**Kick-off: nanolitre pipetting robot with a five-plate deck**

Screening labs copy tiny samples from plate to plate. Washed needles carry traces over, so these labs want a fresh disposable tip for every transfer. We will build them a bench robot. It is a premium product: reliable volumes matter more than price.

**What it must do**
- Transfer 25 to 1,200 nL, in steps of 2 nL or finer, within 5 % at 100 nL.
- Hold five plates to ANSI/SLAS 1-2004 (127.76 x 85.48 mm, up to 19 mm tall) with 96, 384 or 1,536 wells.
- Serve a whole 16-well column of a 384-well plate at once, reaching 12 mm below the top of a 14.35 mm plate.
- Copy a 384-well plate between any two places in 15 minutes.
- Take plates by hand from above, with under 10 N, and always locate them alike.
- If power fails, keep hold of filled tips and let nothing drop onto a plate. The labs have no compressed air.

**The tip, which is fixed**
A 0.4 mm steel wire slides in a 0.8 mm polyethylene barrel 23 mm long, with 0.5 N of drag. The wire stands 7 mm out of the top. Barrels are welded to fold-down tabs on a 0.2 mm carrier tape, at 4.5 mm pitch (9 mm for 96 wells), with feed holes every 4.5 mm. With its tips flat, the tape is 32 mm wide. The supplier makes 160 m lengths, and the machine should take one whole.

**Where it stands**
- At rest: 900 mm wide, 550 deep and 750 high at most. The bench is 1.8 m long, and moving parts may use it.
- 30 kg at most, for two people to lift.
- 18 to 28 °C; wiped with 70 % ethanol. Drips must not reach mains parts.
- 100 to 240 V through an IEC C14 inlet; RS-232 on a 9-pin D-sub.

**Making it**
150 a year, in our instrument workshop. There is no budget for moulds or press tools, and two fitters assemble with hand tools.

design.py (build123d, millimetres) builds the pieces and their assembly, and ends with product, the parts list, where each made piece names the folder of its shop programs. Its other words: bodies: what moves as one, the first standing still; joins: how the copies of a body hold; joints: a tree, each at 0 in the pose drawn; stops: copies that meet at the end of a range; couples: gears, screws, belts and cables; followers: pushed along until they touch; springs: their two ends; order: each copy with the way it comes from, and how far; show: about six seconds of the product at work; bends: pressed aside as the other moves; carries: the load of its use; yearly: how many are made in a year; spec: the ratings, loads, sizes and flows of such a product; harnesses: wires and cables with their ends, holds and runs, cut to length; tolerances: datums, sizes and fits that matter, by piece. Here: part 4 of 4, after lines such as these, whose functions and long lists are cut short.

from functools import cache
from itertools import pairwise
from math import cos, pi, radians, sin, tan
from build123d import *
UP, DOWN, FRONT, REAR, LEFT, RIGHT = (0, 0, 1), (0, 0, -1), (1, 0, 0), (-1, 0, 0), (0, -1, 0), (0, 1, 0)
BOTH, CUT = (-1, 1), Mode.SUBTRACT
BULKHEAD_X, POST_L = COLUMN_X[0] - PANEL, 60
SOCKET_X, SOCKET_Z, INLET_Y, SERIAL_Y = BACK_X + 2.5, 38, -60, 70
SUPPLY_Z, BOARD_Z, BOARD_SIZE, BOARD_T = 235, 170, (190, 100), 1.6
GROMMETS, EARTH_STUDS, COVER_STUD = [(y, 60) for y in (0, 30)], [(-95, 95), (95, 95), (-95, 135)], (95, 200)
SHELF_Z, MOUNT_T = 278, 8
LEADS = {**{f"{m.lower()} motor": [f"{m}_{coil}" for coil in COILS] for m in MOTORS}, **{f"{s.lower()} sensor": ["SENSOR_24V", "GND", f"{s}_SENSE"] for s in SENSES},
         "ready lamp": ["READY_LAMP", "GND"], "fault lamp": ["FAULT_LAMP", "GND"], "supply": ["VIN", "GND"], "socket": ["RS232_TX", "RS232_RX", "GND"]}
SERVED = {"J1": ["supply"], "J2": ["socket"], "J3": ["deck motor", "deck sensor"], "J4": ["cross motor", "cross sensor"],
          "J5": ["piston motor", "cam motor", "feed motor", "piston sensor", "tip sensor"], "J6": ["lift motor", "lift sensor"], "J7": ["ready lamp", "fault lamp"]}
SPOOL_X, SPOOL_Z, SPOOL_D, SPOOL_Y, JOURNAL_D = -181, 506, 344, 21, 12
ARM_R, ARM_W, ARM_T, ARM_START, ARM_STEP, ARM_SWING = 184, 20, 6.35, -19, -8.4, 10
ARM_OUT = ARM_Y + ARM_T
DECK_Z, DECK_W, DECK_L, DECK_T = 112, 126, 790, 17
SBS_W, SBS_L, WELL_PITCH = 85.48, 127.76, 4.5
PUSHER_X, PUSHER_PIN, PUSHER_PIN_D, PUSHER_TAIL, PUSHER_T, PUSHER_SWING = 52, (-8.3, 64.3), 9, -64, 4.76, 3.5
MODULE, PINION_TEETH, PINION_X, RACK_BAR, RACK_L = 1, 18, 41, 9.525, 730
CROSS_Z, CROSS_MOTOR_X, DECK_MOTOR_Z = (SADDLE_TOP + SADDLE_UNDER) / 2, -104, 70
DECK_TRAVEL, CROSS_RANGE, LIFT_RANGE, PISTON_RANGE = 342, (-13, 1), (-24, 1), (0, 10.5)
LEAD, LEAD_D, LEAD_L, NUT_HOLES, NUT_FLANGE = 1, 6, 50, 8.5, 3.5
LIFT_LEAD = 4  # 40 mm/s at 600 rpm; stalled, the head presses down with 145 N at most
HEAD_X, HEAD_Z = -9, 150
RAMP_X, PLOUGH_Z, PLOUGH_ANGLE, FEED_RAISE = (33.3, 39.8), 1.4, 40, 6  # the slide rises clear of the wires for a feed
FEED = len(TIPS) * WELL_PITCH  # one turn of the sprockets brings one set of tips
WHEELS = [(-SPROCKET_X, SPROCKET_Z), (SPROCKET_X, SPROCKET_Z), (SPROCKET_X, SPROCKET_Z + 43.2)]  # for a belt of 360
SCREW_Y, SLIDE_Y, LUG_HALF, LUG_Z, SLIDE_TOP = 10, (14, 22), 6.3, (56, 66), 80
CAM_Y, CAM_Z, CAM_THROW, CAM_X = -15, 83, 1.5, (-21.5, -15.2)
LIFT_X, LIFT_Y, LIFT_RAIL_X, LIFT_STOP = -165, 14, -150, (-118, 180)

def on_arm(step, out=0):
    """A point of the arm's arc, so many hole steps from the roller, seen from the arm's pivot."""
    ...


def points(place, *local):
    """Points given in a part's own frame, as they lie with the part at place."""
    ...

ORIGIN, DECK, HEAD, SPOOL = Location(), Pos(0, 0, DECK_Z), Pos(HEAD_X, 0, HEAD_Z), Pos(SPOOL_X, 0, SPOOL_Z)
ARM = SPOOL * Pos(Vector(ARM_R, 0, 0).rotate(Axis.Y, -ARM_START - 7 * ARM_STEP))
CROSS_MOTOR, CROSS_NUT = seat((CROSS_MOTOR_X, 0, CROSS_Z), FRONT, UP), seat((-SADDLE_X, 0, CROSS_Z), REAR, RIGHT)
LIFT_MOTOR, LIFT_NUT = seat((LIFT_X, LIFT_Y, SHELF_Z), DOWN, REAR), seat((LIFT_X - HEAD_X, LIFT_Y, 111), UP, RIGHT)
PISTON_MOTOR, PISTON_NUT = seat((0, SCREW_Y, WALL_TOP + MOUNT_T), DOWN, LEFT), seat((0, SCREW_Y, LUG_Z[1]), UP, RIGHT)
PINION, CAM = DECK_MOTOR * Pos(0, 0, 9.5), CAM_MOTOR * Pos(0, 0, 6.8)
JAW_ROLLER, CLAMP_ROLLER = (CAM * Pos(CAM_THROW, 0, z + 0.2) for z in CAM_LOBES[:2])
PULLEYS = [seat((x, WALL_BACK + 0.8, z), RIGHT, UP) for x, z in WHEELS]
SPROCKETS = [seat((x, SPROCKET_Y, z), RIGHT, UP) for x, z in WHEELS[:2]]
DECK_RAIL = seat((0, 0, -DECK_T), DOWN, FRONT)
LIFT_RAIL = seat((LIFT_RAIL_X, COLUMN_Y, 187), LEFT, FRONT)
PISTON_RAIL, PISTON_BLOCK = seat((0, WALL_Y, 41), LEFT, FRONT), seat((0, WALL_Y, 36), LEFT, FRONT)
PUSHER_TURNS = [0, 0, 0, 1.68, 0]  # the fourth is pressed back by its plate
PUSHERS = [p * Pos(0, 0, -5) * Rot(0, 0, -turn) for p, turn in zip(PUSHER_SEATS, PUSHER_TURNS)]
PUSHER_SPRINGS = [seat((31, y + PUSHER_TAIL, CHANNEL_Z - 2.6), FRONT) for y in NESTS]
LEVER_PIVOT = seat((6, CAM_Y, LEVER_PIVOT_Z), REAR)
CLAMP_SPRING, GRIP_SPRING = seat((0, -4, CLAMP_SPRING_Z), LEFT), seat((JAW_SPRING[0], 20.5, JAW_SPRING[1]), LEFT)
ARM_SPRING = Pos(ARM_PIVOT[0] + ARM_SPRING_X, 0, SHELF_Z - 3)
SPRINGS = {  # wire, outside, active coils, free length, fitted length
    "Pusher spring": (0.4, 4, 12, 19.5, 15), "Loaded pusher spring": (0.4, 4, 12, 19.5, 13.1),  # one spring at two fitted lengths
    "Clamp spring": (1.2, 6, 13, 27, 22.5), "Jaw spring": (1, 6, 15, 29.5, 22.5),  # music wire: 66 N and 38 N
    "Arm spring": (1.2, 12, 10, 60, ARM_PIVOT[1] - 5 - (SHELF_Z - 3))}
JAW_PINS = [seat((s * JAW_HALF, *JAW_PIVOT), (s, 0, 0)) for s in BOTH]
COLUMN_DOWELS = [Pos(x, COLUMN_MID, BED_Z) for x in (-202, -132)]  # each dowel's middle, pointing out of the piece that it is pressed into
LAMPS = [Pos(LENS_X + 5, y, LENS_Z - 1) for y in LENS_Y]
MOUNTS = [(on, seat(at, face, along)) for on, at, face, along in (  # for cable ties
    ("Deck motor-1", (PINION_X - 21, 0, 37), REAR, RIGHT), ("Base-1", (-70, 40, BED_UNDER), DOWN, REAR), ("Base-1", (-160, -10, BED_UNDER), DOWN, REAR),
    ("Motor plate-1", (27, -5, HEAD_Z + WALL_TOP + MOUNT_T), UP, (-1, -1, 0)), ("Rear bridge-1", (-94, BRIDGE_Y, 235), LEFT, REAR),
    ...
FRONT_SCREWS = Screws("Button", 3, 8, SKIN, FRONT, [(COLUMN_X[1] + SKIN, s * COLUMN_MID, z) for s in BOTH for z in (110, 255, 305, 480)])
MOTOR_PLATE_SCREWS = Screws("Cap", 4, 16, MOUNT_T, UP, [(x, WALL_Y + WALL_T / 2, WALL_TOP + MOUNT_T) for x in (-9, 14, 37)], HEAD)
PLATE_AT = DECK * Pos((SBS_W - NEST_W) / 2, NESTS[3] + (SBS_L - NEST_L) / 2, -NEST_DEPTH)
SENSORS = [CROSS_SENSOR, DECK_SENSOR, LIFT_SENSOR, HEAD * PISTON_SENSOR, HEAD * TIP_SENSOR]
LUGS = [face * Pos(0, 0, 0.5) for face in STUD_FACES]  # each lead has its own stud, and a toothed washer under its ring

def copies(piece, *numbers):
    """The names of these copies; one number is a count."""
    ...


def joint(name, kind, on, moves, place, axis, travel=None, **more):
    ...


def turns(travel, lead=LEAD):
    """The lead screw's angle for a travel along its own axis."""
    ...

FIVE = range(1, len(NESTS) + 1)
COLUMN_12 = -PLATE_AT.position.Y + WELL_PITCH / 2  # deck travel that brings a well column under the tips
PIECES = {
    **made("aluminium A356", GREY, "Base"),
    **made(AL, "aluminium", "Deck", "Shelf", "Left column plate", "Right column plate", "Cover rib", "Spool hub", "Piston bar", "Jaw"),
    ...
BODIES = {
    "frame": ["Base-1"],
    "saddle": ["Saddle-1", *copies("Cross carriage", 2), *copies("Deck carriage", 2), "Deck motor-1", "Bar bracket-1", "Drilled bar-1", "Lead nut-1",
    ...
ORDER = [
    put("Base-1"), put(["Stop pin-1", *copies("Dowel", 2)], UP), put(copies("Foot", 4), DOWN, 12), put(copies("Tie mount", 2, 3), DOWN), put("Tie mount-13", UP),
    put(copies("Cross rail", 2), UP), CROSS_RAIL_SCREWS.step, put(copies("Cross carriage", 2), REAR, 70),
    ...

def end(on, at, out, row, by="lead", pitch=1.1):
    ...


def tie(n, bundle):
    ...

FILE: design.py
def harness(name, ref, ends, ties, *runs, size="AWG26", cover="sleeve", after="@electrics"):
    """From one of the board's plugs to the units that it serves, wire for wire."""
    colours = {"motor": ("black", "green", "red", "blue"), "sensor": ("brown", "blue", "black"), "socket": ("orange", "yellow", "black")}
    amps, pins = {"motor": 1, "supply": 3}, {"socket": (2, 3, 5)}
    leads = [(net, f"{unit}.{pin}", f"{size} {colour}", amps.get(kind, 0.02)) for unit in SERVED[ref] for kind in unit.split()[-1:]
             for net, pin, colour in zip(LEADS[unit], pins.get(kind, range(1, 5)), colours.get(kind, ("red", "black")))]
    return {"name": name, "after": after, "ends": {ref: {"board": "Controller board-1", "ref": ref, "keyed": "by label"}, **dict(zip(SERVED[ref], ends))},
            "holds": {f"t{n}": tie(n, bundle) for n, bundle in ties.items()}, "runs": [{"via": via, "cover": cover} for via in runs],
            "wires": [[net, f"{ref}.{k}", *rest] for k, (net, *rest) in enumerate(leads, 1)]}


def lamp_plug(out, other):
    return {"by": "JST SM 4", "at": (-170, -85, 465), "out": out, "row": FRONT, "mates": f"{other}.plug"}


LAMP_WIRES = [(2 * n + pin, net, f"{lamp}.{pin}", f"AWG26 {colour}") for n, lamp in enumerate(SERVED["J7"]) for pin, net, colour in zip((1, 2), LEADS[lamp], ("red", "black"))]
TERMINALS_X, TERMINALS_Z = BULKHEAD_X - 13, SUPPLY_Z - 64.5
HARNESSES = [
    {"name": "Mains", "after": "Mains inlet-1",
     "ends": {"inlet": end("Mains inlet-1", (SOCKET_X + 20, INLET_Y, SOCKET_Z), FRONT, LEFT, "spade 4.8", 9),
              "supply": end("Power supply-1", (TERMINALS_X, -23, TERMINALS_Z), DOWN, LEFT, "fork", 9.5),
              "earth": end("Earth stud-1", LUGS[0].position, RIGHT, REAR, "ring M4")},
     "holds": {"t14": tie(14, 5), "t15": tie(15, 4)},
     "runs": [["inlet", 48, "t14", 66, "t15", 45, "supply"], ["t14", 60, "earth"]],
     "wires": [["L", "inlet.1", "supply.1", "0.75 mm2 brown", 2], ["N", "inlet.2", "supply.2", "0.75 mm2 blue", 2], ["PE", "inlet.3", "earth.1", "0.75 mm2 green-yellow"]]},
    {"name": "Supply earth", "after": "Mains inlet-1",
     "ends": {"chassis": end("Earth stud-3", LUGS[2].position, RIGHT, REAR, "ring M4"), "supply": end("Power supply-1", (TERMINALS_X, -37.5, TERMINALS_Z), DOWN, LEFT, "fork")},
     "runs": [["chassis", 72, "supply"]], "wires": [["PE", "chassis.1", "supply.1", "0.75 mm2 green-yellow"]]},
    harness("24 V", "J1", [end("Power supply-1", (TERMINALS_X, 15, TERMINALS_Z), DOWN, LEFT, "fork", 9.5)], {12: 5},
            ["supply", 60, "t12", 115, *[(x, *GROMMETS[0]) for x in (-312, -290)], "J1"], size="AWG18", cover="twisted", after="Controller board-1"),
    harness("Serial", "J2", [end("Serial socket-1", (SOCKET_X + 7, SERIAL_Y, SOCKET_Z), FRONT, RIGHT, "solder", 2.77)], {},
            ["socket", 125, *[(x, *GROMMETS[1]) for x in (-312, -290)], "J2"], cover="twisted", after="Controller board-1"),
    harness("Deck drive", "J3", [end("Deck motor-1", (PINION_X, -21, 26), LEFT, FRONT), end("Optical sensor-2", *points(SENSORS[1], (0, 0, -25)), DOWN, FRONT)],
            {1: 4, 2: 4, 3: 4, 13: 4}, ["deck motor", 70, (25, -35, 30), "t1", 120, (-10, 45, 32), "t2", 110, "t3", 80, (-198, -10, 46), "t13", 100, "J3"],
            ["deck sensor", 70, (30, -28, 36), "t1"]),
    harness("Cross drive", "J4", [end("Screw motor-1", (CROSS_MOTOR_X - 30, -21, CROSS_Z), LEFT, UP), end("Optical sensor-1", *points(SENSORS[0], (0, 0, -25)), REAR, UP)],
            {6: 4}, ["cross motor", 70, "t6", 125, "J4"], ["cross sensor", 90, (-135, -40, 84), "t6"]),
    harness("Head", "J5", [end("Screw motor-2", (HEAD_X - 21, SCREW_Y, 286), REAR, RIGHT), end("Cam motor-1", (-76, CAM_Y, 219), DOWN, RIGHT),
                           end("Feed motor-1", (64, -4, HEAD_Z + WHEELS[2][1] + 14), UP, FRONT),
                           end("Optical sensor-4", *points(SENSORS[3], (0, 0, -25)), REAR, UP), end("Optical sensor-5", *points(SENSORS[4], (0, 0, -25)), UP, FRONT)],
            {4: 4, 5: 6, 7: 6}, ["tip sensor", 138, (80, -12, 238), (55, 8, 264), "t4", 145, (-10, -19, 272), (-55, -33, 255), "t5", 115, "t7", 100, "J5"],
            ["feed motor", 85, (55, 14, 258), "t4"], ["piston motor", 105, (-55, -15, 275), "t5"], ["cam motor", 80, (-66, -32, 208), "t5"],
            ["piston sensor", 125, (-70, 5, 253), (-66, -30, 254), "t5"], cover="braid"),
    harness("Lift drive", "J6", [end("Lift motor-1", (LIFT_X - 21, LIFT_Y, SHELF_Z + 18), REAR, RIGHT), end("Optical sensor-3", *points(SENSORS[2], (0, 0, -25)), UP, FRONT)],
            {8: 4}, ["lift motor", 90, "t8", 90, "J6"], ["lift sensor", 130, (-145, -20, 303), "t8"]),
    {"name": "Lamps", "after": "Cover rib-2",
     "ends": {"J7": {"board": "Controller board-1", "ref": "J7", "keyed": "by label"}, "plug": lamp_plug(DOWN, "Lamp tail")},
     "holds": {f"t{n}": tie(n, 3) for n in (10, 11)}, "runs": [{"via": ["plug", 70, "t10", 135, "t11", 150, (-245, -60, 240), "J7"], "cover": "sleeve"}],
     "wires": [[net, f"J7.{k}", f"plug.{k}", wire, 0.02] for k, net, _, wire in LAMP_WIRES]},
    {"name": "Lamp tail", "after": "@left cover",  # it unplugs, and comes off with the cover
     "ends": {"plug": lamp_plug(UP, "Lamps"), **{name: end(f"Status lamp-{n}", *points(place, (0, 0, -4)), DOWN, FRONT, "solder", 2.54) for n, name, place in zip((1, 2), SERVED["J7"], LAMPS)}},
     "holds": {"t9": tie(9, 3)}, "runs": [{"via": via, "cover": "sleeve"} for via in (["ready lamp", 40, "t9", 145, (-135, -88, 520), "plug"], ["fault lamp", 54, "t9"])],
     "wires": [[net, f"plug.{k}", lamp, wire, 0.02] for k, net, lamp, wire in LAMP_WIRES]},
    {"name": "Cover earth", "after": "Cover post-6",
     "ends": {"chassis": end("Earth stud-2", LUGS[1].position, UP, REAR, "ring M4"), "cover": end("Earth stud-4", LUGS[3].position, DOWN, FRONT, "ring M4")},
     "runs": [["chassis", 140, (-330, 90, 130), "cover"]], "wires": [["PE", "chassis.1", "cover.1", "0.75 mm2 flex green-yellow"]]},
    {"name": "Head earth", "after": "Cover rib-4",
     "ends": {"panel": end(FRONT_SCREWS.copies[6], FRONT_SCREWS.seats[6].position, (0, -1, -0.5), FRONT, "ring M3"),
              "head": end(MOTOR_PLATE_SCREWS.copies[0], (HEAD * MOTOR_PLATE_SCREWS.seats[0]).position, REAR, UP, "ring M4")},  # bonds the head past its ball guides
     "runs": [["panel", 112, (-76, 36, 285), "head"]], "wires": [["PE", "panel.1", "head.1", "0.75 mm2 flex green-yellow"]]},
]


def spring(copy, piece, place, first, second):
    start, end = points(place, (0, 0, 0), (0, 0, SPRINGS[piece][4]))
    return {"copy": copy, "from": [first, start], "to": [second, end]}


def act(name, moved, grip, place, by, *curve):
    return {"act": name, "joint": moved, "from": curve[0][0], "to": curve[-1][0], "grip": grip, "at": place.position, "hold": "Base-1",
            "by": by, "curve": curve, "source": "worked"}


PUSHER_SPRING_COPIES = [*copies("Pusher spring", 3), "Loaded pusher spring-1", "Pusher spring-4"]
OPEN_TO_FEED = {"cam motor": -180, "piston motor": turns(FEED_RAISE)}  # after a feed the clamp shuts, the slide comes down, and the jaw shuts
DIP = turns(-21.5, LIFT_LEAD)
ROLLER = ARM * Pos(on_arm(0)[0], 0, on_arm(0)[1])

product = {
    "name": "Nanolitre pipetting robot with five-plate deck",
    "yearly": 150,
    "pieces": PIECES,
    "bodies": BODIES,

    "joins": [
        *[[a, b, "weld"] for a, b in (("Front cheek-1", "Drive cover-1"), ("Rear cheek-1", "Drive cover-1"), ("Rear cap-1", "Rear cover-1"),
                                      ("Left cap-1", "Left cover-1"), ("Right cap-1", "Right cover-1"), ("Well cheek-1", "Spool well-1"), ("Well cheek-2", "Spool well-1"))],  # TIG, dressed flush
        *[[a, b, "press"] for a, b in (("Stop pin-1", "Base-1"), ("Cam pin-1", "Cam bracket-1"), ("Cam bearing outer ring-1", "Pivot block-1"))],
        *[[f"Dowel-{n}", piece, "press"] for n, piece in enumerate(["Base-1"] * 2 + ["Right column plate-1"] * 2 + ["Head plate-1"] * 4, 1)],
        *[[f"Earth stud-{n}", sheet, "press"] for n, sheet in enumerate(["Bulkhead-1"] * 3 + ["Rear cover-1"], 1)],  # self-clinching
        *[[nut, "Spool well-1", "press"] for nut in copies("Brake nut", 2)],  # self-clinching
        *[[post, "Bulkhead-1", "press"] for post in copies("Board standoff", 6)],  # self-clinching
        *[[f"Pusher pin-{n}", f"Pusher-{n}", "press"] for n in FIVE],
        *[[f"Roller pin-{n}", f"Arm link-{n}", "press"] for n in (1, 2)],
        *[[f"Lamp lens-{n}", "Left cover-1", "glue"] for n in (1, 2)],
        *[[f"Status lamp-{n}", f"Lamp lens-{n}", "glue"] for n in (1, 2)],
        *[[a, b, "glue"] for a, b in (("Grip strip-1", "Piston bar-1"), ("Lever label-1", "Clamp lever-1"), ("Head label-1", "Pivot block-1"),
                                      ("Clamp strip-1", "Tape track-1"), ("Deck label-1", "Deck-1"), ("Deck label-2", "Deck-1"), ("Brake pad-1", "Brake spring-1"))],
        *[[f"Tie mount-{n}", on, "glue"] for n, (on, _) in enumerate(MOUNTS, 1)],
        ["Mains inlet-1", "Bulkhead-1", "snap"],
    ],
    "joints": [
        joint("cross motor", "hinge", "frame", "cross screw", CROSS_MOTOR, FRONT, sorted(map(turns, CROSS_RANGE))),
        joint("cross", "slide", "frame", "saddle", CROSS_NUT, FRONT, CROSS_RANGE),
        joint("deck motor", "hinge", "saddle", "pinion", PINION, DOWN, [s * DECK_TRAVEL * 360 / (pi * MODULE * PINION_TEETH) for s in BOTH]),
        joint("deck", "slide", "saddle", "deck", DECK * DECK_RAIL, RIGHT, (-DECK_TRAVEL, DECK_TRAVEL)),
        *[joint(f"pusher {n}", "hinge", "deck", f"pusher {n}", DECK * place, DOWN, (-turn, PUSHER_SWING - turn)) for n, place, turn in zip(FIVE, PUSHERS, PUSHER_TURNS)],
        joint("plate", "slide", "deck", "plate", PLATE_AT, UP, (0, 200), loose=True),
        joint("lift motor", "hinge", "frame", "lift screw", LIFT_MOTOR, UP, sorted(turns(end, LIFT_LEAD) for end in LIFT_RANGE),
              holds_by=["Lift nut-1", "Lift screw-1"]),  # without power, the nut's drag holds the head's 8 N mm
        joint("lift", "slide", "frame", "head", LIFT_RAIL, UP, LIFT_RANGE),
        joint("piston motor", "hinge", "head", "piston screw", HEAD * PISTON_MOTOR, UP, sorted(map(turns, PISTON_RANGE))),
        joint("stroke", "slide", "head", "slide", HEAD * PISTON_BLOCK, UP, PISTON_RANGE),
        joint("cam motor", "hinge", "head", "cam", HEAD * CAM, FRONT, (-180, 0)),
        joint("jaw roller", "hinge", "cam", "jaw roller", HEAD * JAW_ROLLER, FRONT),
        joint("clamp roller", "hinge", "cam", "clamp roller", HEAD * CLAMP_ROLLER, FRONT),
        joint("clamp", "hinge", "head", "clamp", HEAD * LEVER_PIVOT, REAR, (0, 2.5)),
        joint("jaw", "hinge", "slide", "jaw", HEAD * JAW_PINS[0], REAR, (0, 3.8)),
        joint("feed motor", "hinge", "head", "feed pulley", HEAD * PULLEYS[2], LEFT, (0, 360), after=OPEN_TO_FEED),  # one feed; it turns on without end
        joint("inlet sprocket", "hinge", "head", "inlet sprocket", HEAD * SPROCKETS[0], LEFT),
        joint("outlet sprocket", "hinge", "head", "outlet sprocket", HEAD * SPROCKETS[1], LEFT),
        joint("tape", "slide", "head", "tape", HEAD, FRONT, (0, FEED), comes_out=True, after=OPEN_TO_FEED),  # the whole spool follows
        joint("pistons", "slide", "tape", "pistons", HEAD, UP, PISTON_RANGE, comes_out=True, holds_by=["Tip tape-1", "Tip pistons-1"]),
        joint("spool", "turn-slide", "frame", "spool", SPOOL, UP, (0, 270), about=RIGHT, lifts_off=True),  # the tape turns it as it unwinds
        joint("arm", "hinge", "frame", "arm", ARM, RIGHT, (0, ARM_SWING)),
        joint("roller", "hinge", "arm", "roller", ROLLER, RIGHT),
    ],
    "stops": [
        *[{"joint": name, "at": end, "between": pair} for name, ends, pair in (
            ("cross", CROSS_RANGE, ["Saddle-1", "Stop pin-1"]), ("lift", LIFT_RANGE, ["Head plate-1", "Stop screw-1"]),
            ("stroke", PISTON_RANGE, ["Piston slide-1", "Stroke pin-1"]), ("cam motor", (-180, 0), ["Cam-1", "Cam pin-1"]),
            ("arm", (0, ARM_SWING), ["Arm link-1", "Stop screw-2"]), ("arm", (0, ARM_SWING), ["Arm link-2", "Stop screw-3"])) for end in ends],
        *[{"joint": f"pusher {n}", "at": end - turn, "between": [f"Pusher pin-{n}", "Deck-1"]}
          for n, turn in zip(FIVE, PUSHER_TURNS) for end in (0, PUSHER_SWING)],
        *[{"joint": "deck", "at": -s * DECK_TRAVEL, "between": [f"Deck stop-{n}", f"Deck buffer-{n}"]} for n, s in enumerate(BOTH, 1)],
    ],
    "couples": [
        *[{"follows": axis, "drive": f"{motor} motor", "ratio": -LEAD / 360, "between": [f"Lead nut-{n}", f"Lead screw-{n}"]}
          for n, axis, motor in ((1, "cross", "cross"), (2, "stroke", "piston"))],
        {"follows": "lift", "drive": "lift motor", "ratio": -LIFT_LEAD / 360, "starts": LIFT_LEAD // LEAD, "between": ["Lift nut-1", "Lift screw-1"]},
        {"follows": "pistons", "drive": "stroke", "ratio": 1, "between": ["Tip pistons-1", "Grip strip-1"], "friction": True},  # only while the jaw is shut
        {"follows": "deck", "drive": "deck motor", "ratio": pi * MODULE * PINION_TEETH / 360, "between": ["Rack-1", "Pinion-1"]},
        {"follows": "inlet sprocket", "drive": "feed motor", "between": ["Pulley-1", "Pulley-3"], "belt": "Belt-1"},
        {"follows": "outlet sprocket", "drive": "feed motor", "between": ["Pulley-2", "Pulley-3"], "belt": "Belt-1"},
        {"follows": "tape", "drive": "outlet sprocket", "ratio": FEED / 360, "between": ["Tip tape-1", "Sprocket-2"]},
    ],
    "followers": [{"joint": "clamp", "between": ["Clamp lever-1", "Clamp roller-1"], "toward": -1}, {"joint": "jaw", "between": ["Jaw-1", "Jaw roller-1"], "toward": -1}],
    "bends": [["Tip tape-1", "Clamp bar-1"], ["Tip pistons-1", "Tape keeper-1"]],  # the tips swing on their tabs as they pass
    "springs": [
        *[spring(copy, copy[:-2], DECK * place, "deck", f"pusher {n}") for n, copy, place in zip(FIVE, PUSHER_SPRING_COPIES, PUSHER_SPRINGS)],
        spring("Clamp spring-1", "Clamp spring", HEAD * CLAMP_SPRING, "head", "clamp"),
        spring("Jaw spring-1", "Jaw spring", HEAD * GRIP_SPRING, "slide", "jaw"),
        spring("Arm spring-1", "Arm spring", ARM_SPRING, "frame", "arm"),
    ],
    "harnesses": HARNESSES,
    "carries": [{"on": ["Deck-1"], "newtons": 10}],  # five filled plates
    "order": ORDER,
    "tolerances": {piece: {"features": [{"at": points(dowel, (0, 0, z))[0], "position": 0.04} for dowel in COLUMN_DOWELS]}
                   for piece, z in (("Base", -3), ("Right column plate", 3))},
    "spec": {
        "size": [472, DECK_L, 678], "grams": 25000, "volts": 230, "watts": 75,
        "mates": [["Deck-1", "SBS nest"]], "wetted": ["Tip tape-1", "Tip pistons-1"], "meets": ["water", "ethanol"], "range_c": [18, 28],
        "work": [{"drive": f"{motor} motor", "by": "motor", "out": out, "travel": ends[1] - ends[0], "newtons": newtons, "rated": rated}
                 for motor, out, ends, newtons, rated in (("deck", "deck", (-DECK_TRAVEL, DECK_TRAVEL), 15, 400), ("cross", "cross", CROSS_RANGE, 20, 250),
                                                          ("lift", "lift", LIFT_RANGE, 40, 130), ("piston", "stroke", PISTON_RANGE, 8, 250),
                                                          ("feed", "tape", (0, FEED), 5, 120), ("cam", "clamp", (0, 2.2), 100, 900))],
        "acts": [
            act("lift", "spool.slide", "Spool flange-1", SPOOL * Pos(0, -SPOOL_Y, 160), [], (0, 10), (270, 10)),
            act("pull guide arm back", "arm", "Roller pin-1", ROLLER * Pos(0, -ARM_OUT - 2, 0), ["Arm spring-1"], (0, 2.5), (ARM_SWING, 3.6)),
            act("pay out tape for threading", "spool.turn", "Spool flange-1", SPOOL * Pos(0, -SPOOL_Y, 160),
                [["Spool hub-1", "Cradle-1"], ["Brake pad-1", "Spool flange-1"]], (0, 55), (5, 50), (90, 50)),
            act("plate in nest", "plate", "Microplate-1", PLATE_AT * Pos(40.7, 0, 11), ["Loaded pusher spring-1", ["Microplate-1", "Pusher pin-4"], ["Microplate-1", "Deck-1"]],
                (20, -0.5), (4, -0.5), (3.5, 2.5), (1.3, 3.5), (0, 1.2)),
        ],
    },
    "show": [
        {"light": True, "seconds": 0.3},
        {"move": {"cross motor": turns(HEAD_X - PLATE_AT.position.X), "deck motor": COLUMN_12 * 360 / (pi * MODULE * PINION_TEETH)}, "seconds": 1.2},
        {"move": {"lift motor": DIP}, "seconds": 0.6},
        {"move": {"piston motor": turns(6)}, "seconds": 0.6},
        {"move": {"lift motor": 0}, "seconds": 0.6},
        {"move": {"deck motor": (COLUMN_12 - 10 * WELL_PITCH) * 360 / (pi * MODULE * PINION_TEETH)}, "seconds": 0.5},
        {"move": {"lift motor": DIP}, "seconds": 0.6},
        {"move": {"piston motor": 0}, "seconds": 0.6},
        {"move": {"lift motor": 0}, "seconds": 0.6},
        {"move": {"cam motor": -180, "deck motor": 0}, "seconds": 1},
        {"move": {"piston motor": turns(FEED_RAISE)}, "seconds": 0.6},
        {"move": {"feed motor": 360, "spool.turn": 30}, "seconds": 1.5},
    ],
}
